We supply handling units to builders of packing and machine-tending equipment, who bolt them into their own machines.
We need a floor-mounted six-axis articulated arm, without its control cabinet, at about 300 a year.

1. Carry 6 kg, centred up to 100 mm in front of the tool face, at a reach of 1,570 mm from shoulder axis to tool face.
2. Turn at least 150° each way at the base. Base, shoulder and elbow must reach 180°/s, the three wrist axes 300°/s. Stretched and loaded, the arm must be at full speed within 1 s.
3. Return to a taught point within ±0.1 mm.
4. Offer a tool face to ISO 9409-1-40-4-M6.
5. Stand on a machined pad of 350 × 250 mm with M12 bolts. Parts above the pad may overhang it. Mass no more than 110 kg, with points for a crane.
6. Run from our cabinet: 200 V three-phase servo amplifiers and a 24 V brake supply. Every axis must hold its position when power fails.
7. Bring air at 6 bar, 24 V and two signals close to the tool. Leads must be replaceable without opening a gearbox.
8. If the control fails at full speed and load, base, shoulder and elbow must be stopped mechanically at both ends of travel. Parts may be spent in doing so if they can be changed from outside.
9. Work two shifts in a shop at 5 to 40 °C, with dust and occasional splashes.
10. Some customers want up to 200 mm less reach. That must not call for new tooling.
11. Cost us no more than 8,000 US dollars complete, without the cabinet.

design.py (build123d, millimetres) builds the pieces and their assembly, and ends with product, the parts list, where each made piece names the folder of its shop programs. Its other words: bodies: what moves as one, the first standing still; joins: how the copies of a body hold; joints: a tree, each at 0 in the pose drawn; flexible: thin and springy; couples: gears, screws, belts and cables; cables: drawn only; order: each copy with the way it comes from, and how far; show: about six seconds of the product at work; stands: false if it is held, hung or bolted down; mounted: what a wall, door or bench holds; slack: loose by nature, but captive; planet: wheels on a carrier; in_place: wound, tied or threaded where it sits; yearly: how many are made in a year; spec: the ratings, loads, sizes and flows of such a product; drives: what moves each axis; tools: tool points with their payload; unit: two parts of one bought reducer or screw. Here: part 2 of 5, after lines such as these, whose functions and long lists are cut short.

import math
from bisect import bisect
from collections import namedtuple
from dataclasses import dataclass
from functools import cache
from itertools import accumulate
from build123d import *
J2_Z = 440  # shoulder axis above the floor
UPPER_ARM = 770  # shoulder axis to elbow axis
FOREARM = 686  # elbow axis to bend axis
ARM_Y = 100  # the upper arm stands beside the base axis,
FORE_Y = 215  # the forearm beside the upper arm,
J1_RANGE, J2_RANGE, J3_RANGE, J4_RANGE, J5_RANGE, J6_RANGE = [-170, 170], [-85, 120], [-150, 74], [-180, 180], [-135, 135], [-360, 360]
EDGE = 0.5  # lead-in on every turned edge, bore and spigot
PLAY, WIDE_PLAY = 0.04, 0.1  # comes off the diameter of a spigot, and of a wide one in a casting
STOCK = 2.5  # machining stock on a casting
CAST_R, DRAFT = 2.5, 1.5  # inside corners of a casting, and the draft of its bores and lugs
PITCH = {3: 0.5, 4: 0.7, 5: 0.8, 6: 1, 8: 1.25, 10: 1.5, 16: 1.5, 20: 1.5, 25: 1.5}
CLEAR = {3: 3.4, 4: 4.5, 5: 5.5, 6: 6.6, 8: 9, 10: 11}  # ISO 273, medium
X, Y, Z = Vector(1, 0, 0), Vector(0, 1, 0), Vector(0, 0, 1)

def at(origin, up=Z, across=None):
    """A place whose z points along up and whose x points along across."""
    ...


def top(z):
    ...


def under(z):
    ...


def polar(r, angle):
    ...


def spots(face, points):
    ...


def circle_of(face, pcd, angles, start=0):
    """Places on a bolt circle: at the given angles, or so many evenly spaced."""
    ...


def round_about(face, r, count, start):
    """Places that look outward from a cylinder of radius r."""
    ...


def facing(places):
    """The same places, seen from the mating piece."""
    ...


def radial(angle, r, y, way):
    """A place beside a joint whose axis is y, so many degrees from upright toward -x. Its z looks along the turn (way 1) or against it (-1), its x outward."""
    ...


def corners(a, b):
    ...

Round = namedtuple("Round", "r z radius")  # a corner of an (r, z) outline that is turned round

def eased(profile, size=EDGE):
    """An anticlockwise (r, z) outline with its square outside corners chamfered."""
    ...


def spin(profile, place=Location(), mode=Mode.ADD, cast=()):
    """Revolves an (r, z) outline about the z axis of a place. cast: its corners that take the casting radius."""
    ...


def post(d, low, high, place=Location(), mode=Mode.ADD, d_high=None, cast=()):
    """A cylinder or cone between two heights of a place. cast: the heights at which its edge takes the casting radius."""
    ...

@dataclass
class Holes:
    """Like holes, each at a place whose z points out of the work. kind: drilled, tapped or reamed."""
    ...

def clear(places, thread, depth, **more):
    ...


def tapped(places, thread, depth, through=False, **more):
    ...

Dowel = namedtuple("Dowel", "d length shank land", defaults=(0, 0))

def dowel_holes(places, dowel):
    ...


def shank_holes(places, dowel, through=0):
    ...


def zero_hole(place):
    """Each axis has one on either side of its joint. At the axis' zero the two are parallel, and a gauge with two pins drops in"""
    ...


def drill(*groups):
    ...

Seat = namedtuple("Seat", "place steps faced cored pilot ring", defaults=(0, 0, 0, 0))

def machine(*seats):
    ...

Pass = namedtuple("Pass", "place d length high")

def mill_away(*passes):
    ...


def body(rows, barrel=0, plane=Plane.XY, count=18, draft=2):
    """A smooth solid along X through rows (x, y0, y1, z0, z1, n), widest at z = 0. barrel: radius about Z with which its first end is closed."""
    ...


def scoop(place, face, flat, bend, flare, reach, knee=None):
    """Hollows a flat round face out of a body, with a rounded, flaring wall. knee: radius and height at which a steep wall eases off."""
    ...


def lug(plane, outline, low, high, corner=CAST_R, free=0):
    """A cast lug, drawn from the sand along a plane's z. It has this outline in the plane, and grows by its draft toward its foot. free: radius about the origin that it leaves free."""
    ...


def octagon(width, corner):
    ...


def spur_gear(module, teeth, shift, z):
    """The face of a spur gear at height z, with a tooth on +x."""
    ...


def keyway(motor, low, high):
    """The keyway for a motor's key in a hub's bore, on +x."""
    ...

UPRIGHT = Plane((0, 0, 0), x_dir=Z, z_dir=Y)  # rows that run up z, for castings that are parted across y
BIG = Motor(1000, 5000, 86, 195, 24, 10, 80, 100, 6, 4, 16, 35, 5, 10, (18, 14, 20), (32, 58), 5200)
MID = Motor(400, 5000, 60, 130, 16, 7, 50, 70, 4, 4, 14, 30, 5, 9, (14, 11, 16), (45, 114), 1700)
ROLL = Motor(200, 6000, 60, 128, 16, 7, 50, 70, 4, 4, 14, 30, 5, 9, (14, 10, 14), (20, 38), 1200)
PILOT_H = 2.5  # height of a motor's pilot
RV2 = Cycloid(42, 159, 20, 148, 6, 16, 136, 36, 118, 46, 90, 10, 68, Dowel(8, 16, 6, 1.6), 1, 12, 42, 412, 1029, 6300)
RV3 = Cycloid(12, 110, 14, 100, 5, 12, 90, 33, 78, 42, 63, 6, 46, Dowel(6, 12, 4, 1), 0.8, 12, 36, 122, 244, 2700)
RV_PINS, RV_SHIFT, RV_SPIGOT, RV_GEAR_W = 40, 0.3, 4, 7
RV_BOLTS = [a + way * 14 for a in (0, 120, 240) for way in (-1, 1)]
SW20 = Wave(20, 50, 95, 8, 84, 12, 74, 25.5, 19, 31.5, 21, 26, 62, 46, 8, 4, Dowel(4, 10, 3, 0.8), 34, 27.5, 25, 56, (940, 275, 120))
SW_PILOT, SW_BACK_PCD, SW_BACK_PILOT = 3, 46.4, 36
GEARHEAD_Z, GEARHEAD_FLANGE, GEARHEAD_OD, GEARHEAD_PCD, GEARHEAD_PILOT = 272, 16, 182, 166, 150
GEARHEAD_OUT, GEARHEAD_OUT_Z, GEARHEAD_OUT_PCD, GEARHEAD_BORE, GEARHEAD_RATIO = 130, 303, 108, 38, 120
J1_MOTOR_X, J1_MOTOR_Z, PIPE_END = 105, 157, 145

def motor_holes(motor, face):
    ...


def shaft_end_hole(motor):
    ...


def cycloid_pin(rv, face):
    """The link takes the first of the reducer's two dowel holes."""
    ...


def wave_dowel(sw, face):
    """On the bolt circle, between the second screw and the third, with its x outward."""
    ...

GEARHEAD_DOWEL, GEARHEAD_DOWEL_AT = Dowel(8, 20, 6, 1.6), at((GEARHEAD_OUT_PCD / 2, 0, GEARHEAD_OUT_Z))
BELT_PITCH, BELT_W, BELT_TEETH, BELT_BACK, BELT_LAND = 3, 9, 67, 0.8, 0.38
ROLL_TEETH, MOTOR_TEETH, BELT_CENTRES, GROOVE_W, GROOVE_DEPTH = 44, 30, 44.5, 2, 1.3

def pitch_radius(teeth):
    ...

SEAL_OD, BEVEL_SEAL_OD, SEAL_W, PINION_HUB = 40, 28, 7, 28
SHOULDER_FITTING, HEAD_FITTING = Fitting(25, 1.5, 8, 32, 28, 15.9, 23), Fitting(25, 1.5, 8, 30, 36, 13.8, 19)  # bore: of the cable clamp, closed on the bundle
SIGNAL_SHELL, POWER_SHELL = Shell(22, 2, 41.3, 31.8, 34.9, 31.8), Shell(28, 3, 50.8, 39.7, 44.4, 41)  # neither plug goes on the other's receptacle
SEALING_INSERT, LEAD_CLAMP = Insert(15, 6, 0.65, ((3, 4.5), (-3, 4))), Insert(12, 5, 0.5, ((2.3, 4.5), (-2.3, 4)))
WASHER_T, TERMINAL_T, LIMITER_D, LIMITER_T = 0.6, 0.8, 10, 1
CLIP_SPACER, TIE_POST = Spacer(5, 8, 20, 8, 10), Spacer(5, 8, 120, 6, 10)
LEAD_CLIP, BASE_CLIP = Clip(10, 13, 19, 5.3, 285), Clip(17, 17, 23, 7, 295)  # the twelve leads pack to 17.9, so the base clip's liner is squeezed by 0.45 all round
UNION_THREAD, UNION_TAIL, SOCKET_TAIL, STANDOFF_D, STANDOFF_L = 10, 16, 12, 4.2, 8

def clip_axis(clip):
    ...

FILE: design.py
def make_sealing_insert(i):
    """Slit rubber plug that seals and grips two leads, drawn free: it is squeezed 8 % in its hole, and is 0.3 under each lead."""
    r = i.d / 2
    with BuildPart() as insert:
        spin([(0, -i.length), (r - 0.4, -i.length), (r + i.squeeze, 2 - i.length), (r + i.squeeze, 0), (0, 0)])
        for x, lead in i.leads:
            post(lead - 0.3, -i.length, 0, Pos(x, 0), Mode.SUBTRACT)
    return insert.part


# ---------------------------------------------------------------- pedestal: a weldment, drawn where it stands
FOOT_X, FOOT_Y, FOOT_T, FOOT_CORNER = (-105, 188), 106, 19.05, 8
COLUMN_D, COLUMN_WALL, COLUMN_TOP = 190.5, 6.35, 252
TOP_RING_D = 184  # leaves a land for the weld
COLUMN_WINDOW = (110, 40, 232, 14)  # width, lowest and highest z, corner
BOX_Y, BOX_TOP, BOX_BACK, BOX_T, BOX_BEND = 75, 244, 180, 4.76, 5
BOX_FRONT = math.sqrt((COLUMN_D / 2 + 0.1) ** 2 - (BOX_Y - BOX_T) ** 2)  # where the sides meet the column
BOX_CORNER = math.sqrt((COLUMN_D / 2 + 0.1) ** 2 - (BOX_Y - BOX_T - BOX_BEND) ** 2)  # and where the bend does
FRAME_T, FRAME_WINDOW = 6.35, (110, 30, 220)
GASKET_T, PANEL_T, COVER_T = 1.5, 3.04, 2.28  # steel washers in the gaskets' holes stop the squeeze at a third
GASKET_WEB, GASKET_LIP = 104, 1  # the panel's gasket is closed above this height, and so much narrower than the motor that it hugs
PANEL_Y, PANEL_Z = 71, (21, 240)
HATCH_AT, HATCH, HATCH_WINDOW, HATCH_SCREWS = (125, 111), (106, 84), (80, 56), (46.5, 35)
BOARD, BOARD_T, BOARD_HOLES = (74, 50), 1.6, (33, 21)
BOARD_SOCKETS, BOARD_HEADER, BOARD_PLUG_H = [(x, 19) for x in (-21, -7, 7, 21)] + [(22, 9.5), (-22, 9.5)], (0, 2), 8
BOARD_CELL, CELL_HOLES = (0, -13), (23.24, 6)  # holder for one AA cell, and its two fixing holes
HOOD, HOOD_L, HOOD_WALL, HOOD_SEAT, HOOD_SCREWS = (110, 116), 30, 3, 5, (47, 50)
RECEPTACLES_AT, UNION_AT, STUD_AT = {SIGNAL_SHELL: (-30, 70), POWER_SHELL: (30, 70)}, (0, 39), (44, 38)
BASE_CLIP_AT = at((-10, -68, FOOT_T), Z, Y)

# End stop of the base axis, met at 170.6 degrees. The pads take a touch at set-up speed. The stretched arm at full speed and load brings 250 J:
# the post yields at 425 N m and 14 kN, bends 34 degrees, still stands 5 in the dog's way, and is then drawn out of its slot and renewed
STOP_POST, STOP_POST_X, STOP_POST_TOP = (19.05, 15.875), 103, 298  # along the radius and across it
STOP_W, STOP_T, STOP_END, STOP_SLOT_R = 64, 19.05, 126, 3.5
PAD, PAD_T = (17, 12), 3
STOP_SCREW_AT = (STOP_POST_X + STOP_POST[0] / 2, 8)  # x, and height over the box

ANCHOR_HOLES = Holes(spots(top(FOOT_T), [(x, y) for x in (-88, 100) for y in (-93, 93)]), 14, FOOT_T)  # for M12, with room for washer and socket
FOOT_DOWELS = Holes(spots(top(FOOT_T), [(160, -89), (160, 89)]), 8, FOOT_T, "reamed")
EARTH_HOLES = tapped(spots(top(FOOT_T), [(128, 44), (163, 10)]), 5, 10)  # one for protective earth, one for the cables' shields
FOOT_CLIP_HOLE = tapped([BASE_CLIP_AT * Pos(BASE_CLIP.screw, 0)], 5, 10)
COLUMN_DRAIN = Holes([at((0, COLUMN_D / 2, FOOT_T + 8), Y)], 6, COLUMN_WALL)  # for what runs down the harness
TOP_RING_ZERO = zero_hole(at((0, TOP_RING_D / 2, GEARHEAD_Z - 8), Y))
STOP_BLOCK_HOLE = clear([at((STOP_SCREW_AT[0], -STOP_W / 2, STOP_SCREW_AT[1]), -Y)], 6, (STOP_W - STOP_POST[1]) / 2)
STOP_POST_HOLE = tapped([at((STOP_SCREW_AT[0], -STOP_POST[1] / 2, STOP_SCREW_AT[1]), -Y)], 6, STOP_POST[1], through=True)
TOP_RING_HOLES = tapped(circle_of(top(GEARHEAD_Z), GEARHEAD_PCD, 12, 15), 8, 14)
TOP_RING_PROFILE = [(GEARHEAD_PILOT / 2, COLUMN_TOP - 3), (COLUMN_D / 2 - COLUMN_WALL - 0.2, COLUMN_TOP - 3), (COLUMN_D / 2 - COLUMN_WALL - 0.2, COLUMN_TOP),
                    (TOP_RING_D / 2, COLUMN_TOP), (TOP_RING_D / 2, GEARHEAD_Z), (GEARHEAD_PILOT / 2, GEARHEAD_Z)]

# Flat pieces are drawn lying, and stood up by these places: x along the wall, y upward.
FRAME = at((BOX_BACK - FRAME_T, 0, 0), X, Y)
PANEL_GASKET = at((BOX_BACK, 0, 0), X, Y)
PANEL = PANEL_GASKET * top(LIMITER_T)
HOOD_AT = PANEL * Pos(0, J1_MOTOR_Z, PANEL_T)
FAR_SIDE = at((0, BOX_Y, 0), -Y)
HATCH_GASKET = at((HATCH_AT[0], -BOX_Y, HATCH_AT[1]), -Y)
HATCH_COVER = HATCH_GASKET * top(LIMITER_T)
STANDOFFS = spots(HATCH_COVER * under(COVER_T), corners(*BOARD_HOLES))
BOARD_AT = HATCH_COVER * under(COVER_T - STANDOFF_L)

PANEL_SCREWS = [(y, z) for y in (-63, 63) for z in (34, 100, 160, 227)]
FRAME_HOLES = tapped(spots(top(FRAME_T), PANEL_SCREWS), 4, FRAME_T, through=True)
HATCH_HOLES = tapped(spots(HATCH_GASKET, corners(*HATCH_SCREWS)), 4, BOX_T, through=True)
RECEPTACLES = {shell: top(PANEL_T) * Pos(*where) for shell, where in RECEPTACLES_AT.items()}
RECEPTACLE_SCREWS = tapped([p for shell, place in RECEPTACLES.items() for p in spots(place, corners(shell.holes / 2, shell.holes / 2))], 3, PANEL_T, through=True)
HOOD_HOLES = tapped(spots(Pos(0, J1_MOTOR_Z, PANEL_T), corners(*HOOD_SCREWS)), 3, PANEL_T, through=True)
UNION_HOLE = tapped(spots(top(PANEL_T), [UNION_AT]), UNION_THREAD, PANEL_T, through=True, pitch=1)
STUD_HOLE = Holes(spots(top(PANEL_T), [STUD_AT]), 5, PANEL_T, "reamed")
STANDOFF_HOLES = Holes(spots(top(COVER_T), corners(*BOARD_HOLES)), STANDOFF_D, COVER_T, "reamed")


def make_foot_plate():
    with BuildPart() as plate:
        with BuildSketch():
            with Locations((sum(FOOT_X) / 2, 0)):
                RectangleRounded(FOOT_X[1] - FOOT_X[0], 2 * FOOT_Y, FOOT_CORNER)
        extrude(amount=FOOT_T)
        drill(ANCHOR_HOLES, FOOT_DOWELS, EARTH_HOLES, FOOT_CLIP_HOLE)
    return plate.part


def make_column():
    width, low, high, corner = COLUMN_WINDOW
    with BuildPart() as column:
        post(COLUMN_D, FOOT_T, COLUMN_TOP)
        post(COLUMN_D - 2 * COLUMN_WALL, FOOT_T, COLUMN_TOP, mode=Mode.SUBTRACT)
        with BuildSketch(Plane.YZ):
            with Locations((0, (low + high) / 2)):
                RectangleRounded(width, high - low, corner)
        extrude(amount=COLUMN_D, mode=Mode.SUBTRACT)
        drill(COLUMN_DRAIN)
    return column.part


def make_top_ring():
    with BuildPart() as ring:
        spin(eased(TOP_RING_PROFILE))
        drill(TOP_RING_HOLES, TOP_RING_ZERO)
    return ring.part


def make_drive_box():
    """The top and the near side, in one bend."""
    bend_y, bend_z = BOX_BEND + BOX_T - BOX_Y, BOX_TOP - BOX_T - BOX_BEND
    with BuildPart() as box:
        with BuildSketch(Plane.XY.offset(BOX_TOP)):
            Polygon((BOX_FRONT, bend_y), (BOX_BACK, bend_y), (BOX_BACK, BOX_Y), (BOX_FRONT, BOX_Y), align=None)
            Circle(COLUMN_D / 2 + 0.1, mode=Mode.SUBTRACT)
        extrude(amount=-BOX_T)
        with BuildSketch(Plane.XY.offset(bend_z)):
            Polygon((BOX_CORNER, -BOX_Y), (BOX_BACK, -BOX_Y), (BOX_BACK, BOX_T - BOX_Y), (BOX_CORNER, BOX_T - BOX_Y), align=None)
        revolve(axis=Axis((0, bend_y, bend_z), -X), revolution_arc=90)
        with BuildSketch(Plane.XZ.offset(BOX_Y)):
            Polygon((BOX_FRONT, FOOT_T), (BOX_BACK, FOOT_T), (BOX_BACK, bend_z), (BOX_FRONT, bend_z), align=None)
            with Locations(HATCH_AT):
                RectangleRounded(*HATCH_WINDOW, 4, mode=Mode.SUBTRACT)
        extrude(amount=-BOX_T)
        drill(HATCH_HOLES)
    return box.part


def make_box_side():
    with BuildPart() as side:
        with BuildSketch():
            Polygon((BOX_FRONT, FOOT_T), (BOX_BACK, FOOT_T), (BOX_BACK, BOX_TOP - BOX_T), (BOX_FRONT, BOX_TOP - BOX_T), align=None)
        extrude(amount=BOX_T)
    return side.part


def frame_window(high=FRAME_WINDOW[2]):
    with BuildSketch() as window:
        with Locations((0, (FRAME_WINDOW[1] + high) / 2)):
            RectangleRounded(FRAME_WINDOW[0], high - FRAME_WINDOW[1], 6)
    return window.sketch


def panel_outline(holes=CLEAR[4]):
    with BuildSketch() as outline:
        with Locations((0, sum(PANEL_Z) / 2)):
            RectangleRounded(2 * PANEL_Y, PANEL_Z[1] - PANEL_Z[0], 5)
        with Locations(*PANEL_SCREWS):
            Circle(holes / 2, mode=Mode.SUBTRACT)
    return outline.sketch


def make_rear_frame():
    y, high = BOX_Y - BOX_T - 0.1, BOX_TOP - BOX_T - 0.1
    with BuildPart() as frame:
        with BuildSketch() as outline:
            Polygon((-y, FOOT_T), (y, FOOT_T), (y, high), (-y, high), align=None)
            fillet(outline.vertices().group_by(Axis.Y)[-1], BOX_BEND)
            add(frame_window(), mode=Mode.SUBTRACT)
        extrude(amount=FRAME_T)
        drill(FRAME_HOLES)
    return frame.part


def make_panel_gasket():
    with BuildPart() as gasket:
        with BuildSketch():
            add(panel_outline(LIMITER_D))
            add(frame_window(GASKET_WEB), mode=Mode.SUBTRACT)
            with Locations((0, J1_MOTOR_Z)):
                Polygon(*octagon(BIG.frame - GASKET_LIP, BIG.corner), align=None, mode=Mode.SUBTRACT)
        extrude(amount=GASKET_T)
    return gasket.part


def make_rear_panel():
    with BuildPart() as panel:
        with BuildSketch():
            add(panel_outline())
            with Locations((0, J1_MOTOR_Z)):
                Polygon(*octagon(BIG.frame + 2, BIG.corner), align=None, mode=Mode.SUBTRACT)
            for shell, where in RECEPTACLES_AT.items():
                with Locations(where):
                    Circle(shell.tail / 2 + 0.5, mode=Mode.SUBTRACT)
        extrude(amount=PANEL_T)
        drill(RECEPTACLE_SCREWS, HOOD_HOLES, UNION_HOLE, STUD_HOLE)
    return panel.part


def make_motor_hood():
    with BuildPart() as hood:
        with BuildSketch():
            RectangleRounded(*HOOD, 8)
        extrude(amount=HOOD_L)
        chamfer(hood.faces().sort_by(Axis.Z)[-1].edges(), 1.5)
        with BuildSketch():
            RectangleRounded(HOOD[0] - 2 * HOOD_WALL, HOOD[1] - 2 * HOOD_WALL, 5)
            with Locations(*corners(*HOOD_SCREWS)):
                Circle(6.5, mode=Mode.SUBTRACT)
        extrude(amount=HOOD_L - HOOD_WALL, mode=Mode.SUBTRACT)
        with BuildSketch():
            Polygon(*octagon(BIG.frame + 1.5, BIG.corner), align=None)
        extrude(amount=HOOD_L, mode=Mode.SUBTRACT)
        drill(clear(spots(top(HOOD_L), corners(*HOOD_SCREWS)), 3, HOOD_L, counter=(6.5, HOOD_L - HOOD_SEAT)))
    return hood.part


def hatch_outline(holes=CLEAR[4]):
    with BuildSketch() as outline:
        RectangleRounded(*HATCH, 3)
        with Locations(*corners(*HATCH_SCREWS)):
            Circle(holes / 2, mode=Mode.SUBTRACT)
    return outline.sketch


def make_side_gasket():
    with BuildPart() as gasket:
        with BuildSketch():
            add(hatch_outline(LIMITER_D))
            RectangleRounded(*HATCH_WINDOW, 4, mode=Mode.SUBTRACT)
        extrude(amount=GASKET_T)
    return gasket.part


def make_side_cover():
    with BuildPart() as cover:
        extrude(hatch_outline(), amount=COVER_T)
        drill(STANDOFF_HOLES)
    return cover.part


def make_encoder_board():
    with BuildPart() as board:
        with BuildSketch():
            Rectangle(*BOARD)
            with Locations(*corners(*BOARD_HOLES)):
                Circle(1.6, mode=Mode.SUBTRACT)
            with Locations(BOARD_CELL), Locations(*corners(*CELL_HOLES)[1::2]):
                Circle(1.3, mode=Mode.SUBTRACT)
        extrude(amount=BOARD_T)
    return board.part


def stop_block_outline():
    with BuildSketch() as outline:
        Polygon((0, -STOP_W / 2), (STOP_END, -STOP_W / 2), (STOP_END, STOP_W / 2), (0, STOP_W / 2), align=None)
        fillet(outline.vertices().group_by(Axis.X)[-1], 5)
        Circle(COLUMN_D / 2 + 0.1, mode=Mode.SUBTRACT)
    return outline.sketch


def stop_slot():
    """Open outward, so that a bent post comes out from under the turntable."""
    with BuildSketch() as slot:
        with Locations((STOP_POST_X - STOP_SLOT_R, 0)):
            RectangleRounded(STOP_END - STOP_POST_X + 16, STOP_POST[1] + WIDE_PLAY, STOP_SLOT_R, align=(Align.MIN, Align.CENTER))
    return slot.sketch


def make_stop_block():
    with BuildPart() as block:
        extrude(stop_block_outline(), amount=STOP_T)
        extrude(stop_slot(), amount=STOP_T, mode=Mode.SUBTRACT)
        drill(STOP_BLOCK_HOLE)
    return block.part


def make_stop_post():
    with BuildPart() as bar:
        with BuildSketch():
            with Locations((STOP_SCREW_AT[0], 0)):
                Rectangle(*STOP_POST)
        extrude(amount=STOP_POST_TOP - BOX_TOP)
        drill(STOP_POST_HOLE)
    return bar.part


def make_stop_pad():
    with BuildPart() as pad:
        with BuildSketch():
            RectangleRounded(*PAD, 2)
        extrude(amount=PAD_T)
    return pad.part


# ---------------------------------------------------------------- buffers of shoulder and elbow
# Thin aluminium cups, each screwed through its floor to a spot-faced seat and met by a milled face half a degree past the range. The drive's peak torque leaves a cup elastic;
# an overrun at speed folds it at a steady force, and it is then renewed
Buffer = namedtuple("Buffer", "d wall height floor screw screw_l seat cutter")  # seat: diameter of its spot face; cutter: of the mill that cuts the face which strikes it
J2_BUFFER, J3_BUFFER = Buffer(22, 2, 23, 2, 5, 8, 24, 12.7), Buffer(14, 1.1, 15, 1.5, 4, 8, 15, 9.525)
OVERRUN, STOP_STOCK = 0.5, 2


def buffer_profile(b):
    hole, r = CLEAR[b.screw] / 2, b.d / 2
    return [(hole, 0), (r, 0), (r, b.height), (r - b.wall, b.height), (r - b.wall, b.floor), (hole, b.floor)]


def buffer_holes(seats, b):
    return tapped(seats, b.screw, b.screw_l - b.floor + 2 * PITCH[b.screw])


def buffer_seats(seats, b):
    """Spot-faces and taps a casting for its buffers."""
    for seat in seats:
        post(b.seat, 0, 80, seat, Mode.SUBTRACT)
    drill(buffer_holes(seats, b))


def striker(face, b):
    """The pass along a lug that makes the face which strikes a buffer's rim."""
    plane = Plane(face)
    start = plane.origin + plane.z_dir * b.cutter / 2 + plane.x_dir * (b.d / 2 + b.cutter) + Y * (b.d / 2 + 1.5)
    return Pass(at(start, -Y, -plane.x_dir), b.cutter, b.d + b.cutter, b.d + 5)


def make_buffer(b):
    with BuildPart() as cup:
        spin(buffer_profile(b))
    return cup.part


# ---------------------------------------------------------------- base axis and shoulder
TURNTABLE_Z, TURNTABLE_D, TURNTABLE_T, PILOT = GEARHEAD_OUT_Z - 3, 220, 13, 3
SHOULDER_Z = TURNTABLE_Z + TURNTABLE_T
SHOULDER_H = J2_Z - SHOULDER_Z
RING_R, SHOULDER_FRONT, SHOULDER_BACK, SHOULDER_FLOOR = 97, 19, 33, 23
SHOULDER_ROWS = [(-5, 110), (20, 110), (50, 109), (80, 105.5), (110, 100)] + [(SHOULDER_H + z, r) for r, z in (polar(RING_R, a) for a in (10, 25, 40, 55, 70, 85))]  # height, radius
SHOULDER_POCKET, SHOULDER_CAVITY, SHOULDER_WINDOW = (124, 13), (86, -11, 22), (56, 52, 41)
SHOULDER_BLOCK = (60, 84, 80)  # the block on its back that carries the buffers and the conduit: y of its face, the radius that it leaves free for the root, x of its far foot
SHOULDER_OUTLET = at((49, SHOULDER_BLOCK[0], 40), Y)
WINDOW_PLUG = (11, 22.5, -35, -12)  # foam in the window: z of its foot, on the turntable's screws, and of its step under the lead clip; y of the step and of its inner face
# Two of the screws stand aside for the arm's relief. The base axis is turned to bring each away from the drive box for the driver
SHOULDER_BOLTS = [{9: 205, 10: 248}.get(k, 11.25 + 22.5 * k) for k in range(16)]
SHOULDER_PCD, SLEEVE_PCD, SHOULDER_DOWEL = 203, 48, Dowel(6, 16)
DOG_X, DOG_W, DOG_TOOTH, DOG_DROP, NOTCH_R = (-120, -91), 56, 12, 9, 5  # the dog lies in a notch of the turntable, under two shoulder screws
EYE_Y, EYE_ANGLE = 9, 45  # threads for two DIN 580 M8 eye bolts, by which the folded arm is lifted

# End stops of the shoulder. The stretched arm at full speed and load brings 315 J with its rotor and its weight; a buffer folds at 28 kN and takes 345 J in 7.5 degrees
J2_STOPS, J2_CRUSH, J2_STOP_R, J2_STOP_Y, ROOT_LUG_ANGLE = (J2_RANGE[0] - OVERRUN, J2_RANGE[1] + OVERRUN), 7.5, 94, 48.5, 35
J2_SEATS = [Pos(0, 0, SHOULDER_H) * radial(stop - way * ROOT_LUG_ANGLE, J2_STOP_R, J2_STOP_Y, way) * top(-J2_BUFFER.height) for stop, way in zip(J2_STOPS, (1, -1))]
RELIEF_AT, RELIEF_D = Pos(*polar(126, 130)), 56  # out of the rims of turntable and shoulder, for the arm on a folded buffer

TURNTABLE_PROFILE = [(GEARHEAD_BORE / 2, PILOT), (GEARHEAD_OUT / 2, PILOT), (GEARHEAD_OUT / 2, 0), (TURNTABLE_D / 2, 0), (TURNTABLE_D / 2, TURNTABLE_T),
                     ((GEARHEAD_OUT - WIDE_PLAY) / 2, TURNTABLE_T), ((GEARHEAD_OUT - WIDE_PLAY) / 2, TURNTABLE_T + PILOT), (GEARHEAD_BORE / 2, TURNTABLE_T + PILOT)]
TURNTABLE_INNER = clear(circle_of(top(TURNTABLE_T + PILOT), GEARHEAD_OUT_PCD, 8, 22.5), 8, TURNTABLE_T)
TURNTABLE_OUTER = clear([p for p in circle_of(under(0), SHOULDER_PCD, SHOULDER_BOLTS) if abs(p.position.Y) > DOG_W / 2 or p.position.X > 0], 6, TURNTABLE_T, counter=(11, 6.5))
DOG_HOLES = clear(circle_of(under(0), SHOULDER_PCD, SHOULDER_BOLTS[7:9]), 6, TURNTABLE_T, counter=TURNTABLE_OUTER.counter)
TURNTABLE_DOWELS = (shank_holes([at((GEARHEAD_OUT_PCD / 2, 0, TURNTABLE_T + PILOT))], GEARHEAD_DOWEL, TURNTABLE_T), dowel_holes([at((SHOULDER_PCD / 2, 0, TURNTABLE_T))], SHOULDER_DOWEL))
TURNTABLE_ZERO = zero_hole(at((0, TURNTABLE_D / 2, TURNTABLE_T / 2), Y))
TURNTABLE_SLEEVE = tapped(circle_of(top(TURNTABLE_T + PILOT), SLEEVE_PCD, 3), 3, 7)
TURNTABLE_CLIP = tapped([at((11, -43, TURNTABLE_T + PILOT))], CLIP_SPACER.thread, TURNTABLE_T, through=True)
SLEEVE_BORE, SLEEVE_MOUTH, SLEEVE_END = 25, 5, PIPE_END - 5  # it lines the whole hollow shaft, and its lower mouth stands out of it
SLEEVE_L = SHOULDER_Z + PILOT - SLEEVE_END
BASE_SLEEVE_PROFILE = [Round(SLEEVE_BORE / 2, -SLEEVE_L, SLEEVE_MOUTH), (GEARHEAD_BORE / 2 - 0.2, -SLEEVE_L), (GEARHEAD_BORE / 2 - 0.2, 0), (28, 0), (28, 3), Round(SLEEVE_BORE / 2, 3, SLEEVE_MOUTH)]
BASE_SLEEVE_HOLES = clear(circle_of(top(3), SLEEVE_PCD, 3), 3, 3)

SHOULDER_FOOT = Seat(under(0), [(GEARHEAD_OUT, PILOT + 1)], TURNTABLE_D + 8, SHOULDER_POCKET[0])
SHOULDER_BORE = Seat(at((0, -SHOULDER_FRONT, SHOULDER_H), -Y, -X), [(RV2.od + 1, SHOULDER_FRONT), (RV2.pilot, SHOULDER_FRONT + SHOULDER_BACK + 0.5)], pilot=RV2.pilot)
SHOULDER_FOOT_HOLES = tapped(circle_of(under(0), SHOULDER_PCD, SHOULDER_BOLTS), 6, 9)
SHOULDER_BORE_HOLES = tapped(circle_of(SHOULDER_BORE.place * top(-SHOULDER_FRONT), RV2.pcd, RV2.screws, 180 / RV2.screws), RV2.screw, 16)
SHOULDER_OUTLET_HOLES = (Holes([SHOULDER_OUTLET], 23.5, SHOULDER_BLOCK[0] - SHOULDER_CAVITY[2] + 1), tapped([SHOULDER_OUTLET], SHOULDER_FITTING.thread, 11, through=True))
SHOULDER_DOWEL_HOLE = dowel_holes(circle_of(under(0), SHOULDER_PCD, 1), SHOULDER_DOWEL)
SHOULDER_EYES = [tapped([Pos(0, EYE_Y, SHOULDER_H) * Rot(0, way * EYE_ANGLE, 0) * top(RING_R)], 8, 20, counter=(25, 3)) for way in (1, -1)]
SHOULDER_ZERO = zero_hole(at((99, 0, SHOULDER_H), X))


def round_rows(rows):
    return [(z, -r, r, -r, r, 2) for z, r in rows]


def cast_bore(seat, parting):
    """The stepped hole that the pattern leaves for a reducer: stock all round, and draft from the parting, which lies so deep under the seat's mouth."""
    (wide, deep), (narrow, through) = seat.steps
    a, b, slope = wide / 2 - STOCK, narrow / 2 - STOCK, math.tan(math.radians(DRAFT))
    spin([(0, 2), (a + (deep + 2) * slope, 2), (a, STOCK - deep), (b + 0.2, STOCK - deep), (b, -parting), (b + (through + 2 - parting) * slope, -through - 2), (0, -through - 2)], seat.place, Mode.SUBTRACT, [(a, STOCK - deep)])


@cache
def shoulder_skin():
    with BuildPart() as skin:
        add(body(round_rows(SHOULDER_ROWS), plane=UPRIGHT, count=20))
        scoop(at((0, 0, SHOULDER_H), -Y), SHOULDER_FRONT, 101, 20, 105, 115)
        fillet(skin.edges(Select.NEW), 4)
        with BuildSketch(Plane.YZ) as back:
            Polygon((SHOULDER_BACK, SHOULDER_FLOOR), (115, SHOULDER_FLOOR - 3), (115, 240), (SHOULDER_BACK, 240), align=None)
            fillet(back.vertices().sort_by_distance((SHOULDER_BACK, SHOULDER_FLOOR))[0], 8)
        extrude(amount=120, both=True, mode=Mode.SUBTRACT)
        fillet(skin.edges(Select.NEW), 4)
        flange, tube, screws = UPPER.ring / 2 + 1, UPPER.od / 2 + 1, ROOT_TOP + DRAW + UPPER.ring_t + UPPER.screw + 3
        folded = Pos(0, ARM_Y, SHOULDER_H) * Rot(0, -J2_STOPS[1] - J2_CRUSH - OVERRUN, 0)
        spin([(0, 60), (flange, 60), (flange, screws), (tube, screws + 6), (tube, 200), (0, 200)], folded, Mode.SUBTRACT, [(flange, screws)])  # relief for the arm
        post(RELIEF_D, -10, SHOULDER_FLOOR, RELIEF_AT, Mode.SUBTRACT)
        face, free, foot = SHOULDER_BLOCK
        ends = [(seat * Pos(r, 0, STOP_STOCK)).position for seat, rs in zip(J2_SEATS, ((16, -20), (-20, 18))) for r in rs]
        outline = [(p.X, SHOULDER_H - p.Z) for p in ends] + [(foot, SHOULDER_H - ends[-1].Z)]
        lug(Plane((0, J2_STOP_Y, SHOULDER_H), x_dir=X, z_dir=Y), outline[::-1], SHOULDER_BACK - J2_STOP_Y - 2, face - J2_STOP_Y, free=free)
        fillet(skin.edges(Select.NEW), CAST_R)
        cast_bore(SHOULDER_BORE, SHOULDER_FRONT)
    return skin.part


def shoulder_window():
    """The window for the shoulder motor's leads."""
    with BuildPart() as window:
        with BuildSketch(Plane.XY.offset(5)):
            with Locations((0, -SHOULDER_WINDOW[1] / 2 + 8)):
                RectangleRounded(SHOULDER_WINDOW[0], SHOULDER_WINDOW[1] + 16, 14)
        extrude(amount=SHOULDER_WINDOW[2] - 5.5)
        fillet(window.edges().group_by(Axis.Z)[-1], CAST_R)
    return window.part


@cache
def shoulder_core():
    reach, front, back = SHOULDER_CAVITY
    with BuildPart() as core:
        with BuildSketch(Plane.XZ.offset(-back)) as cavity:
            with Locations((0, 40)):
                Rectangle(2 * reach, 64)
            with Locations((0, SHOULDER_H)):
                Circle(reach, mode=Mode.SUBTRACT)
            fillet(cavity.vertices(), 5)
        extrude(amount=back - front)
        fillet(core.edges().filter_by(Axis.Y, reverse=True), CAST_R)
        post(SHOULDER_POCKET[0], -45, SHOULDER_POCKET[1], cast=[SHOULDER_POCKET[1]])
        add(shoulder_window())
    return core.part


def make_shoulder_housing():
    with BuildPart() as housing:
        add(shoulder_skin())
        add(shoulder_core(), mode=Mode.SUBTRACT)
        machine(SHOULDER_FOOT, SHOULDER_BORE)
        drill(SHOULDER_FOOT_HOLES, SHOULDER_BORE_HOLES, *SHOULDER_OUTLET_HOLES, SHOULDER_DOWEL_HOLE, *SHOULDER_EYES, SHOULDER_ZERO)
        buffer_seats(J2_SEATS, J2_BUFFER)
    return housing.part


def turned(profile, *holes):
    """A turned piece with its holes."""
    with BuildPart() as piece:
        spin(eased(profile))
        drill(*holes)
    return piece.part


def dog_notch():
    with BuildSketch() as notch:
        with Locations((DOG_X[1], 0)):
            RectangleRounded(2 * (DOG_X[1] - DOG_X[0]), DOG_W, NOTCH_R, align=(Align.MAX, Align.CENTER))
    return notch.sketch


def make_turntable():
    with BuildPart() as table:
        add(turned(TURNTABLE_PROFILE, TURNTABLE_INNER, TURNTABLE_OUTER, *TURNTABLE_DOWELS, TURNTABLE_ZERO, TURNTABLE_SLEEVE, TURNTABLE_CLIP))
        extrude(dog_notch(), amount=TURNTABLE_T, mode=Mode.SUBTRACT)
        post(RELIEF_D, 0, TURNTABLE_T, RELIEF_AT, Mode.SUBTRACT)
    return table.part


def dog_outline():
    (tip, back), half, rim = DOG_X, (DOG_W - WIDE_PLAY) / 2, -math.sqrt(TURNTABLE_D ** 2 - DOG_W ** 2) / 2
    with BuildSketch() as outline:
        Polygon((back, -half), (back, half), (rim - 2, half), (tip, DOG_TOOTH), (tip, -DOG_TOOTH), (rim - 2, -half), align=None)
        fillet(outline.vertices(), NOTCH_R + EDGE)
    return outline.sketch


def make_stop_dog():
    with BuildPart() as dog:
        extrude(dog_outline(), amount=TURNTABLE_T)
        with BuildSketch():
            with Locations((sum(DOG_X) / 2, 0)):
                Rectangle(DOG_X[1] - DOG_X[0], DOG_TOOTH)
        extrude(amount=-DOG_DROP)
        drill(DOG_HOLES)
    return dog.part


def make_base_sleeve():
    return turned(BASE_SLEEVE_PROFILE, BASE_SLEEVE_HOLES)


def make_window_plug():
    """Slit foam, drawn as it sits in the window: it is 0.3 under each lead of the shoulder's motor."""
    low, step, front, back = WINDOW_PLUG
    stud, high = TURNTABLE_CLIP.places[0].position, point(LEAD_CLIP_AT, z=clip_axis(LEAD_CLIP)).Z - SHOULDER_Z
    with BuildPart() as plug:
        add(shoulder_window())
        with BuildSketch(Plane.YZ.offset(-SHOULDER_WINDOW[0])):
            Polygon((-60, low), (back, low), (back, 50), (front, 50), (front, step), (-60, step), align=None)
        extrude(amount=2 * SHOULDER_WINDOW[0], mode=Mode.INTERSECT)
        post(1.16 * CLIP_SPACER.flats, 0, step + 1, Pos(stud.X, stud.Y), Mode.SUBTRACT)
        for lead in (LANES["J2 power"], LANES["J2 encoder"]):
            x, y = polar(lead.r, lead.angle)
            y, start = y + PARTED_Y, high - BUNDLE_BEND
            with BuildSketch(Plane(at((x, y, start)))):
                Circle(lead.d / 2 - 0.15)
            revolve(axis=Axis((x, y - BUNDLE_BEND, start), X), revolution_arc=90, mode=Mode.SUBTRACT)
            post(lead.d - 0.3, 0, 30, at((x, y - BUNDLE_BEND, high), -Y), Mode.SUBTRACT)
    return plug.part


# ---------------------------------------------------------------- the two cycloidal drives
# The motor flange has z = 0 on the reducer's flange and the motor at +z. floor: depth of its grease room; plug_r: where the grease plugs stand.
Drive = namedtuple("Drive", "rv motor od disc boss height floor room plug_r")
J2_DRIVE = Drive(RV2, BIG, 165, 11, 124, 30, 14, 80, 53)
J3_DRIVE = Drive(RV3, MID, 110, 9, 88, 20, 5.5, 52, 37)
PINION_GAP, PINION_FACE, PINION_NOSE = 4, 10, (1.4, 3.8)  # hub to motor face, width of the teeth, lead-in for the seal's lip


def flange_profile(d):
    seal, pilot, floor = SEAL_OD / 2, d.motor.pilot / 2, RV_SPIGOT + 0.1
    return [(seal, d.floor), (d.room / 2, d.floor), (d.room / 2, floor), (d.rv.pilot / 2, floor), (d.rv.pilot / 2, 0), (d.od / 2, 0), (d.od / 2, d.disc), (d.boss / 2, d.disc), (d.boss / 2, d.height),
            (pilot, d.height), (pilot, d.height - PILOT_H - 0.5), (seal - 4, d.height - PILOT_H - 0.5), (seal - 4, d.floor + SEAL_W + 0.5), (seal, d.floor + SEAL_W + 0.5)]


def flange_holes(d):
    """For the reducer's screws, the motor's, and the grease plugs. Grease goes in here, and leaves by the link on the reducer's far side."""
    return (clear(circle_of(top(d.disc), d.rv.pcd, d.rv.screws, 180 / d.rv.screws), d.rv.screw, d.disc),
            tapped(motor_holes(d.motor, top(d.height)), d.motor.screw, 2 * d.motor.screw),
            tapped(circle_of(top(d.height), 2 * d.plug_r, (180, 270)), 6, d.height - RV_SPIGOT, through=True))


def pinion_sizes(d):
    """Depth of the bore, length of the hub and of the whole, diameters of stem and teeth."""
    bore, m = d.motor.shaft_l - PINION_GAP, d.rv.module
    return bore, bore + 7, d.height + d.rv.flange - PINION_GAP + d.rv.out_z - 1, m * (d.rv.pinion + 2 * RV_SHIFT - 2.5) - 0.3, m * (d.rv.pinion + 2 * RV_SHIFT + 2)


def make_j2_motor_flange():
    return turned(flange_profile(J2_DRIVE), *flange_holes(J2_DRIVE))


def make_j3_motor_flange():
    return turned(flange_profile(J3_DRIVE), *flange_holes(J3_DRIVE))

def pinion(d):
    """The input pinion, from the hub's end up to the teeth"""
    bore, hub, length, stem, _ = pinion_sizes(d)
    r, hole, relief, big = d.motor.shaft / 2 + 0.01, CLEAR[shaft_end_hole(d.motor).d] / 2, d.motor.key_top + 0.5, PINION_HUB / 2
    with BuildPart() as part:
        extrude(spur_gear(d.rv.module, d.rv.pinion, RV_SHIFT, length), amount=-PINION_FACE)
        spin([(0, 0), (big - 0.6, 0), (big, 1.6), (big, hub - PINION_NOSE[1]), (big - PINION_NOSE[0], hub), (stem / 2 + 1, hub), (stem / 2, hub + 1), (stem / 2, length - PINION_FACE + 1), (0, length - PINION_FACE + 1)])
        spin([(0, 0), (r + EDGE, 0), (r, EDGE), (r, bore - 4), (relief, bore - 4), (relief, bore), (hole, bore), (hole, length), (0, length)], mode=Mode.SUBTRACT)
        keyway(d.motor, 0, bore - 2)
    return part.part


def make_j2_pinion():
    return pinion(J2_DRIVE)


def make_j3_pinion():
    return pinion(J3_DRIVE)


# ---------------------------------------------------------------- tubes, their flanges and sockets
# Each end has a spigot that stands on the floor of a socket, and a fine thread for its flange. The flange is run down to the socket's mouth, backed off to the next holes and then
# by eight more. That leaves a gap of four times the thread's greatest play, which a feeler gauge proves after tightening: all the pull of the twelve screws presses the tube's end on the floor.
# M5 at 4 N m give 48 kN and keep the upper joints shut to 1,100 N m; M4 at 1.6 N m give 24 kN and 460 N m. Twelve cross screws, driven last, clock the tube
Tube = namedtuple("Tube", "od wall spigot socket thread ring ring_t pcd screw cross_l length")
ROOT_TOP, HEAD_BOTTOM, COLLAR_X, COLLAR_L, WRIST_BACK = 117, 106, 71, 33, 70
UPPER = Tube(101.6, 6.35, 98, 22, 100, 125, 16, 112, 5, 18, UPPER_ARM - ROOT_TOP - HEAD_BOTTOM + 2 * 22)
FORE = Tube(82.55, 4.76, 80, 17, 82, 102, 12, 92, 4, 14, FOREARM - COLLAR_X - COLLAR_L - WRIST_BACK + 2 * 17)
TUBE_PITCH, RUN_OUT = 1.5, 3.5
DRAW = 1  # the gap between flange and mouth
TUBE_SCREWS, SOCKET_THREAD_L, CROSS_START, CROSS_SUNK = 12, 15, 15, 0.5
SADDLE_S, SOCKET_S = 316, 353  # air outlet and tool socket, from the forearm tube's root
SADDLE, SADDLE_TOP, SADDLE_SCREWS = (46, 22, 17), 52, 16.5  # foot length, width, top length


def tube_profile(t):
    r, bore, end = (t.spigot - WIDE_PLAY) / 2, t.od / 2 - t.wall, t.socket + DRAW + t.ring_t + RUN_OUT
    side = [(r, 0), (r, t.socket), (t.thread / 2, t.socket + 1), (t.thread / 2, end), (t.od / 2, end + 1)]
    return [(bore, 0), *side, *[(r, t.length - z) for r, z in side[::-1]], (bore, t.length)]


def tube_cross_holes(t):
    return tapped([p for z in (t.socket / 2, t.length - t.socket / 2) for p in round_about(top(z), t.spigot / 2, TUBE_SCREWS, CROSS_START)], t.screw, t.wall, through=True)


def ring_profile(t):
    return [(t.thread / 2, 0), (t.ring / 2, 0), (t.ring / 2, t.ring_t), (t.thread / 2, t.ring_t)]


def ring_holes(t):
    return clear(circle_of(top(t.ring_t), t.pcd, TUBE_SCREWS), t.screw, t.ring_t)


def socket_holes(t, mouth):
    """Tapped for the flange, and countersunk across."""
    across = round_about(mouth * top(-t.socket / 2), t.ring / 2 - CROSS_SUNK, TUBE_SCREWS, CROSS_START)
    return tapped(circle_of(mouth, t.pcd, TUBE_SCREWS), t.screw, SOCKET_THREAD_L), clear(across, t.screw, (t.ring - t.spigot) / 2, sink=2.24 * t.screw)


FORE_TOP_HOLES = (tapped([at((FORE.od / 2, 0, SADDLE_S + s), X) for s in (-SADDLE_SCREWS, SADDLE_SCREWS)], 4, FORE.wall, through=True),
                  tapped([at((FORE.od / 2, 0, SADDLE_S), X)], UNION_THREAD, FORE.wall + 0.5, through=True, pitch=1),
                  tapped([at((FORE.od / 2, 0, SOCKET_S), X)], UNION_THREAD, FORE.wall + 0.5, through=True, pitch=0.75))
SADDLE_UNION = clear([top(SADDLE_TOP)], UNION_THREAD, SADDLE_TOP - FORE.od / 2 + 0.5)
SADDLE_HOLES = clear(spots(top(SADDLE_TOP), [(-SADDLE_SCREWS, 0), (SADDLE_SCREWS, 0)]), 4, 12, counter=(8, 8))


def make_upper_tube():
    return turned(tube_profile(UPPER), tube_cross_holes(UPPER))


def make_forearm_tube():
    return turned(tube_profile(FORE), tube_cross_holes(FORE), *FORE_TOP_HOLES)


def make_upper_tube_flange():
    return turned(ring_profile(UPPER), ring_holes(UPPER))


def make_forearm_tube_flange():
    return turned(ring_profile(FORE), ring_holes(FORE))


def make_air_saddle():
    foot, width, crown = SADDLE
    with BuildPart() as saddle:
        with BuildSketch(Plane.XZ):
            Polygon((-foot / 2, 36), (foot / 2, 36), (foot / 2, 44.5), (crown / 2, SADDLE_TOP), (-crown / 2, SADDLE_TOP), (-foot / 2, 44.5), align=None)
        extrude(amount=width / 2, both=True)
        post(FORE.od, -foot, foot, at((0, 0, 0), X), Mode.SUBTRACT)
        drill(SADDLE_UNION, SADDLE_HOLES)
    return saddle.part


# ---------------------------------------------------------------- upper arm: root and head, each about its joint's axis and the tube's
ROOT_R, ROOT_FACE, ROOT_BACK, ROOT_WALL, ROOT_OPENING, ROOT_COVER = 80, 60, 42, 40, 110, 128
ROOT_ROWS = [(-ROOT_R, -ROOT_R, ROOT_R, -57, 40, (3.5, 5)), (5, -ROOT_R, ROOT_R, -57, 40, (3.5, 5)), (40, -73, 73, -59, 45, (3, 3.6)), (72, -65, 65, -62, 57, (2.3, 2.4)),
             *round_rows([(96, UPPER.ring / 2), (ROOT_TOP + 5, UPPER.ring / 2)])]
NECK_BORE = 86  # cored under each socket
ROOT_ROOM = [(-69, -69, 69, -ROOT_WALL, 28, (4, 8)), (5, -69, 69, -ROOT_WALL, 28, (4, 8)), (45, -63, 63, -ROOT_WALL - 1, 29, (3.5, 7)), (70, -52, 52, -43, 32, (2.4, 2.6)),
             *round_rows([(90, NECK_BORE / 2), (ROOT_TOP + 45, NECK_BORE / 2)])]
ROOT_LUG_R, ROOT_LUG_BACK, ROOT_LUG_Y = (60, 108), (46, 96), (-ROOT_FACE - STOCK, 0)  # one lug across the neck, whose ends strike the buffers
ROOT_STRIKERS = [striker(radial(way * ROOT_LUG_ANGLE, J2_STOP_R, J2_STOP_Y - ARM_Y, way), J2_BUFFER) for way in (1, -1)]
ROOT_DEPTH = ROOT_FACE + RV2.out_z - ARM_Y  # the reducer's output stands so deep in the root
ROOT_SEAT = Seat(at((0, -ROOT_FACE, 0), -Y), [(RV2.out, ROOT_DEPTH), (24, ROOT_DEPTH + 7)], 150, ring=RV2.out)
ROOT_HATCH = Seat(at((0, ROOT_BACK, 0), Y), [(ROOT_OPENING, 24)], 136, ROOT_OPENING - 2 * STOCK)
ROOT_SOCKET = Seat(top(ROOT_TOP), [(UPPER.spigot, UPPER.socket)], UPPER.ring + 6, NECK_BORE)
ROOT_BOLTS = clear(circle_of(at((0, 2 - ROOT_WALL, 0), Y, -X), RV2.out_pcd, RV_BOLTS), RV2.out_screw, ROOT_FACE - ROOT_DEPTH - ROOT_WALL + 2, counter=(18.5, 5))
ROOT_DOWELS = shank_holes(facing(cycloid_pin(RV2, at((0, ROOT_DEPTH - ROOT_FACE, 0), Y, -X))), RV2.dowel)
ROOT_DRAIN = tapped([at((0, 2 - ROOT_WALL, 0), Y)], 6, 9, through=True, counter=(11, 3))  # grease outlet, in front of the pinion
ROOT_ZERO = zero_hole(at((ROOT_R, 0, 0), X))
ROOT_COVER_HOLES = tapped(circle_of(ROOT_HATCH.place, 120, 6), 4, 8)
ROOT_COVER_PROFILE = [(0, -3), (ROOT_OPENING / 2 - 0.1, -3), (ROOT_OPENING / 2 - 0.1, 0), (ROOT_COVER / 2, 0), (ROOT_COVER / 2, 5), (0, 5)]
ROOT_COVER_DRILLED = (clear(circle_of(top(5), 120, 6), 4, 5), tapped([top(5)], SHOULDER_FITTING.thread, 8, through=True))

HEAD_R, HEAD_FRONT, HEAD_BACK, HEAD_SEAT = UPPER.ring / 2, 11, 35, 2
HEAD_ROWS = [(-HEAD_BOTTOM - 5, HEAD_R), (-30, HEAD_R)] + [(z, r) for r, z in (polar(HEAD_R, a) for a in (0, 12, 25, 40, 55, 70, 85))]
HEAD_ROOM = [(0, -HEAD_BOTTOM - 60), (NECK_BORE / 2, -HEAD_BOTTOM - 60), (NECK_BORE / 2, -82), (38, -77), (0, -77)]
HEAD_OUTLET = at((76, 0, -34), (1, 0, 1), (1, 0, -1))
HEAD_BORE = Seat(at((0, -HEAD_FRONT, 0), -Y, -X), [(RV3.od + 1, HEAD_FRONT + HEAD_SEAT), (RV3.pilot, HEAD_FRONT + HEAD_BACK + 0.5)], pilot=RV3.pilot)
HEAD_SOCKET = Seat(under(-HEAD_BOTTOM), [(UPPER.spigot, UPPER.socket)], UPPER.ring + 6, NECK_BORE)
HEAD_BORE_HOLES = tapped(circle_of(HEAD_BORE.place * top(-HEAD_FRONT - HEAD_SEAT), RV3.pcd, RV3.screws, 180 / RV3.screws), RV3.screw, 13)
HEAD_OUTLET_HOLES = (Holes([HEAD_OUTLET], 23.5, 76), tapped([HEAD_OUTLET], HEAD_FITTING.thread, 11, through=True))
HEAD_LEAD_HOLE = Holes([under(-84) * Pos(0, 34)], SEALING_INSERT.d, 18)  # for the elbow motor's leads
J3_ZERO = Rot(0, 60, 0)
HEAD_ZERO = zero_hole(J3_ZERO * at((0, 10, 62)))

# End stops of the elbow: the ends of a rib on its housing meet the buffers on a block of the head. The forearm at full speed and load brings 70 J with its rotor and its weight;
# a buffer folds at 9.8 kN and takes 90 J in 9 degrees. The folding side's is met at 74.5, so that it is spent before the wrist meets the arm root at 84.4
J3_STOPS, J3_STOP_R, J3_STOP_Y, ELBOW_LUG_ANGLES = (J3_RANGE[0] - OVERRUN, J3_RANGE[1] + OVERRUN), 59, 45.5, (20, 99)
J3_SEATS = [radial(stop + face, J3_STOP_R, J3_STOP_Y, way) * top(-J3_BUFFER.height) for stop, face, way in zip(J3_STOPS, ELBOW_LUG_ANGLES, (1, -1))]


@cache
def root_skin():
    with BuildPart() as skin:
        add(body(ROOT_ROWS, ROOT_R, UPRIGHT, 20))
        post(139, 0, ROOT_FACE + STOCK, at((0, 0, 0), -Y), d_high=134)
        fillet(skin.edges(Select.NEW), CAST_R)
        post(135, 0, ROOT_BACK + STOCK, at((0, 0, 0), Y), d_high=131)
        fillet(skin.edges(Select.NEW), CAST_R)
        front, back = ROOT_LUG_Y
        ends = [(radial(-ROOT_LUG_ANGLE, r, 0, -1) * top(STOP_STOCK)).position for r in ROOT_LUG_R]
        half = [(p.X, p.Z) for p in ends] + [ROOT_LUG_BACK]
        lug(Plane.XZ.offset(-front), half + [(-x, z) for x, z in half[::-1]], front - back, 0)
        fillet(skin.edges(Select.NEW), 2)
    return skin.part


@cache
def root_core():
    with BuildPart() as core:
        add(body(ROOT_ROOM, -ROOT_ROOM[0][0], UPRIGHT, 20, 0))
        post(ROOT_HATCH.cored, 0, ROOT_BACK + 30, at((0, 0, 0), Y))
    return core.part


def make_arm_root():
    with BuildPart() as root:
        add(root_skin())
        add(root_core(), mode=Mode.SUBTRACT)
        machine(ROOT_SEAT, ROOT_HATCH, ROOT_SOCKET)
        mill_away(*ROOT_STRIKERS)
        drill(ROOT_BOLTS, ROOT_DOWELS, ROOT_DRAIN, ROOT_ZERO, ROOT_COVER_HOLES, *socket_holes(UPPER, ROOT_SOCKET.place))
    return root.part


def make_root_cover():
    return turned(ROOT_COVER_PROFILE, *ROOT_COVER_DRILLED)


@cache
def head_skin():
    with BuildPart() as skin:
        add(body(round_rows(HEAD_ROWS), plane=UPRIGHT, count=20))
        post(36, -62, 0, HEAD_OUTLET)
        fillet(skin.edges(Select.NEW), 2)
        scoop(at((0, 0, 0), -Y), HEAD_FRONT, 69, 11, 74, 66)
        fillet(skin.edges(Select.NEW), 2)
        scoop(at((0, 0, 0), Y), HEAD_BACK, 70, 5, 100, 66, knee=(74, 55))
        fillet(skin.edges(Select.NEW), 2)
        ends = [(seat * Pos(r, 0, STOP_STOCK)).position for seat, rs in zip(J3_SEATS, ((-8, 18), (18, -8))) for r in rs]
        lug(Plane((0, J3_STOP_Y, 0), x_dir=X, z_dir=Y), [(p.X, -p.Z) for p in ends], HEAD_BACK - J3_STOP_Y - 2, J3_BUFFER.d / 2, 1)
        cast_bore(HEAD_BORE, HEAD_FRONT)
    return skin.part


@cache
def head_core():
    with BuildPart() as core:
        spin(HEAD_ROOM, cast=HEAD_ROOM[2:4])
    return core.part


def make_arm_head():
    with BuildPart() as head:
        add(head_skin())
        add(head_core(), mode=Mode.SUBTRACT)
        machine(HEAD_BORE, HEAD_SOCKET)
        drill(HEAD_BORE_HOLES, *HEAD_OUTLET_HOLES, HEAD_LEAD_HOLE, HEAD_ZERO, *socket_holes(UPPER, HEAD_SOCKET.place))
        buffer_seats(J3_SEATS, J3_BUFFER)
    return head.part


# ---------------------------------------------------------------- elbow, about the point where the elbow and roll axes meet
ELBOW_NOSE, ELBOW_BACK, ELBOW_SIDE, ELBOW_OPENING, ROLL_SEAT = COLLAR_X - 1, 50, 93, 76, 60
ELBOW_DEPTH = 6  # the elbow reducer's output stands so deep in it
ELBOW_FACE = FORE_Y - ARM_Y - HEAD_SEAT - RV3.out_z + ELBOW_DEPTH
ELBOW_ROWS = [(-ELBOW_NOSE - 5, -56.5, 56.5, -56.5, 56.5, 2), (-50, -60, 61, -60, 60, 2), (-28, -60, 77, -59, 59, 2.3), (-5, -59, 89, -56, 56, 2.6), (ELBOW_BACK + 5, -58, 90, -55, 55, 2.6)]
ELBOW_ROOM = [(-47, -46, 48, -46, 46, 2.2), (-28, -53, 69, -52, 52, 2.3), (-5, -53, 83, -50, 50, 2.6), (ELBOW_BACK + 35, -52, 84, -49, 49, 2.6)]
ELBOW_WALL, LUG_X, LUG_Z, LUG_Y, PLATE_T = 56, -4, 41.5, (17, 30), 6.35
REAR_SCREWS, REAR_COVER, REAR_COVER_Y, REAR_COVER_T = [(-50, 0), (0, 47), (0, -47), (81, 17), (81, -17)], (148, 110, 52), 16, 6.35
ELBOW_INLET_Y, ELBOW_UNION_AT = -14, (-2, 33)
ELBOW_RIB = [(44, 36), (58, 36), (67, 60), (67, ELBOW_FACE + 5), (44, ELBOW_FACE + 5)]  # radius about the elbow axis, distance toward the head
ELBOW_STRIKERS = [striker(radial(angle, J3_STOP_R, ARM_Y + J3_STOP_Y - FORE_Y, way), J3_BUFFER) for angle, way in zip(ELBOW_LUG_ANGLES, (-1, 1))]
# The lugs for the roll motor's plate are cast with stock and faced in one setting, square to the roll axis
LUG_FACES = [Pass(at((LUG_X, LUG_Y[0] - 4, way * (LUG_Z - 0.5)), X, Y), 12.7, LUG_Y[1] - LUG_Y[0] + 11, STOCK + 2) for way in (-1, 1)]
ELBOW_PADS, ELBOW_PAD_Z = [(-32, 6), (-8, 6)], 60

ELBOW_SEAT = Seat(at((0, -ELBOW_FACE, 0), -Y), [(RV3.out, ELBOW_DEPTH), (20, ELBOW_DEPTH + 9)], 138, ring=RV3.out)
ELBOW_BORE = Seat(at((-ELBOW_NOSE, 0, 0), -X), [(SW20.od + 3, ELBOW_NOSE - ROLL_SEAT), (SW20.body, ELBOW_NOSE - 46)], 122, SW20.body - 2 * STOCK, pilot=SW20.body)
ELBOW_HATCH = Seat(at((0, ELBOW_SIDE, 0), Y), [(ELBOW_OPENING, 6)], 98, ELBOW_OPENING - 2 * STOCK)
ELBOW_REAR = at((ELBOW_BACK, 0, 0), X, Y)
ELBOW_BOLTS = clear(circle_of(at((0, 2 - ELBOW_WALL, 0), Y, -X), RV3.out_pcd, RV_BOLTS), RV3.out_screw, ELBOW_FACE - ELBOW_DEPTH - ELBOW_WALL + 2, counter=(12.5, 4))
ELBOW_DOWELS = shank_holes(facing(cycloid_pin(RV3, at((0, ELBOW_DEPTH - ELBOW_FACE, 0), Y, -X))), RV3.dowel)
ELBOW_DRAIN = at((48, ELBOW_DEPTH + 5.5 - ELBOW_FACE, 0), X)  # grease outlet, from the recess in front of the pinion
ELBOW_DRAIN_HOLES = (Holes([ELBOW_DRAIN], 5, 39), tapped([ELBOW_DRAIN], 6, 9, through=True))
ELBOW_ZEROS = (zero_hole(J3_ZERO * at((0, ELBOW_DEPTH + 5 - ELBOW_FACE, 48))), zero_hole(at((-50, 0, -60), -Z)))
ELBOW_BORE_HOLES = tapped(circle_of(ELBOW_BORE.place * top(ROLL_SEAT - ELBOW_NOSE), SW20.pcd, SW20.screws), 3, 9)
ELBOW_HATCH_HOLES = tapped(circle_of(ELBOW_HATCH.place, 85, 4, 45), 3, 7)
ELBOW_REAR_HOLES = tapped(spots(ELBOW_REAR, REAR_SCREWS), 4, 10)
ELBOW_LUG_HOLES = tapped(spots(at((LUG_X, 0, 0), X, Y), [(y, z) for y in LUG_Y for z in (-LUG_Z, LUG_Z)]), 4, 8)
ELBOW_PAD_HOLES = tapped(spots(top(ELBOW_PAD_Z), ELBOW_PADS), 5, 12, through=True)

SIDE_COVER_PROFILE = [(0, -3), (ELBOW_OPENING / 2 - 0.1, -3), (ELBOW_OPENING / 2 - 0.1, 0), (46.5, 0), (46.5, 3), (0, 3)]
SIDE_COVER_HOLES = clear(circle_of(top(3), 85, 4, 45), 3, 3)
REAR_UNION_HOLE = tapped(spots(top(REAR_COVER_T), [ELBOW_UNION_AT]), UNION_THREAD, REAR_COVER_T, through=True, pitch=1)
PLATE_SLOT = 3  # twice the travel for tightening the belt
PLATE_HOLES = tapped(motor_holes(ROLL, top(PLATE_T) * Pos(BELT_CENTRES, 0)), ROLL.screw, PLATE_T, through=True)

ROLL_PULLEY_T, ROLL_PULLEY_FACE = 12.5, 11
ROLL_PULLEY_PROFILE = [(SW20.bore / 2, 0), (SW20.hub / 2, 0), (SW20.hub / 2, -2.5), (19, -2.5), (19, ROLL_PULLEY_T - ROLL_PULLEY_FACE),
                       (pitch_radius(ROLL_TEETH) - BELT_LAND, ROLL_PULLEY_T - ROLL_PULLEY_FACE), (pitch_radius(ROLL_TEETH) - BELT_LAND, ROLL_PULLEY_T), (SW20.bore / 2, ROLL_PULLEY_T)]
ROLL_PULLEY_HOLES = clear(circle_of(top(ROLL_PULLEY_T), SW20.hub_pcd, 6), 3, ROLL_PULLEY_T)

COLLAR_FLOOR, COLLAR_WEB = ROLL_SEAT + SW20.out_z - COLLAR_X, COLLAR_L - FORE.socket
COLLAR_PROFILE = [(SW20.bore / 2 - 1, COLLAR_FLOOR), (SW20.out / 2, COLLAR_FLOOR), (SW20.out / 2, COLLAR_FLOOR - SW_PILOT), (49, COLLAR_FLOOR - SW_PILOT), (49, 0), (56.5, 0), (56.5, 2), (55, 8), (FORE.ring / 2, 19),
                  (FORE.ring / 2, COLLAR_L), (FORE.spigot / 2, COLLAR_L), (FORE.spigot / 2, COLLAR_WEB), (SW20.bore / 2 - 1, COLLAR_WEB)]
COLLAR_BOLTS = clear(circle_of(top(COLLAR_WEB), SW20.out_pcd, SW20.out_screws), SW20.out_screw, COLLAR_WEB - COLLAR_FLOOR)
COLLAR_SLEEVE = tapped(circle_of(top(COLLAR_WEB), 28, 2), 3, COLLAR_WEB - COLLAR_FLOOR, through=True)
COLLAR_DOWEL = shank_holes(wave_dowel(SW20, top(COLLAR_WEB)), SW20.dowel, COLLAR_WEB - COLLAR_FLOOR)
COLLAR_ZERO = zero_hole(at((-56, 0, 5), -X))
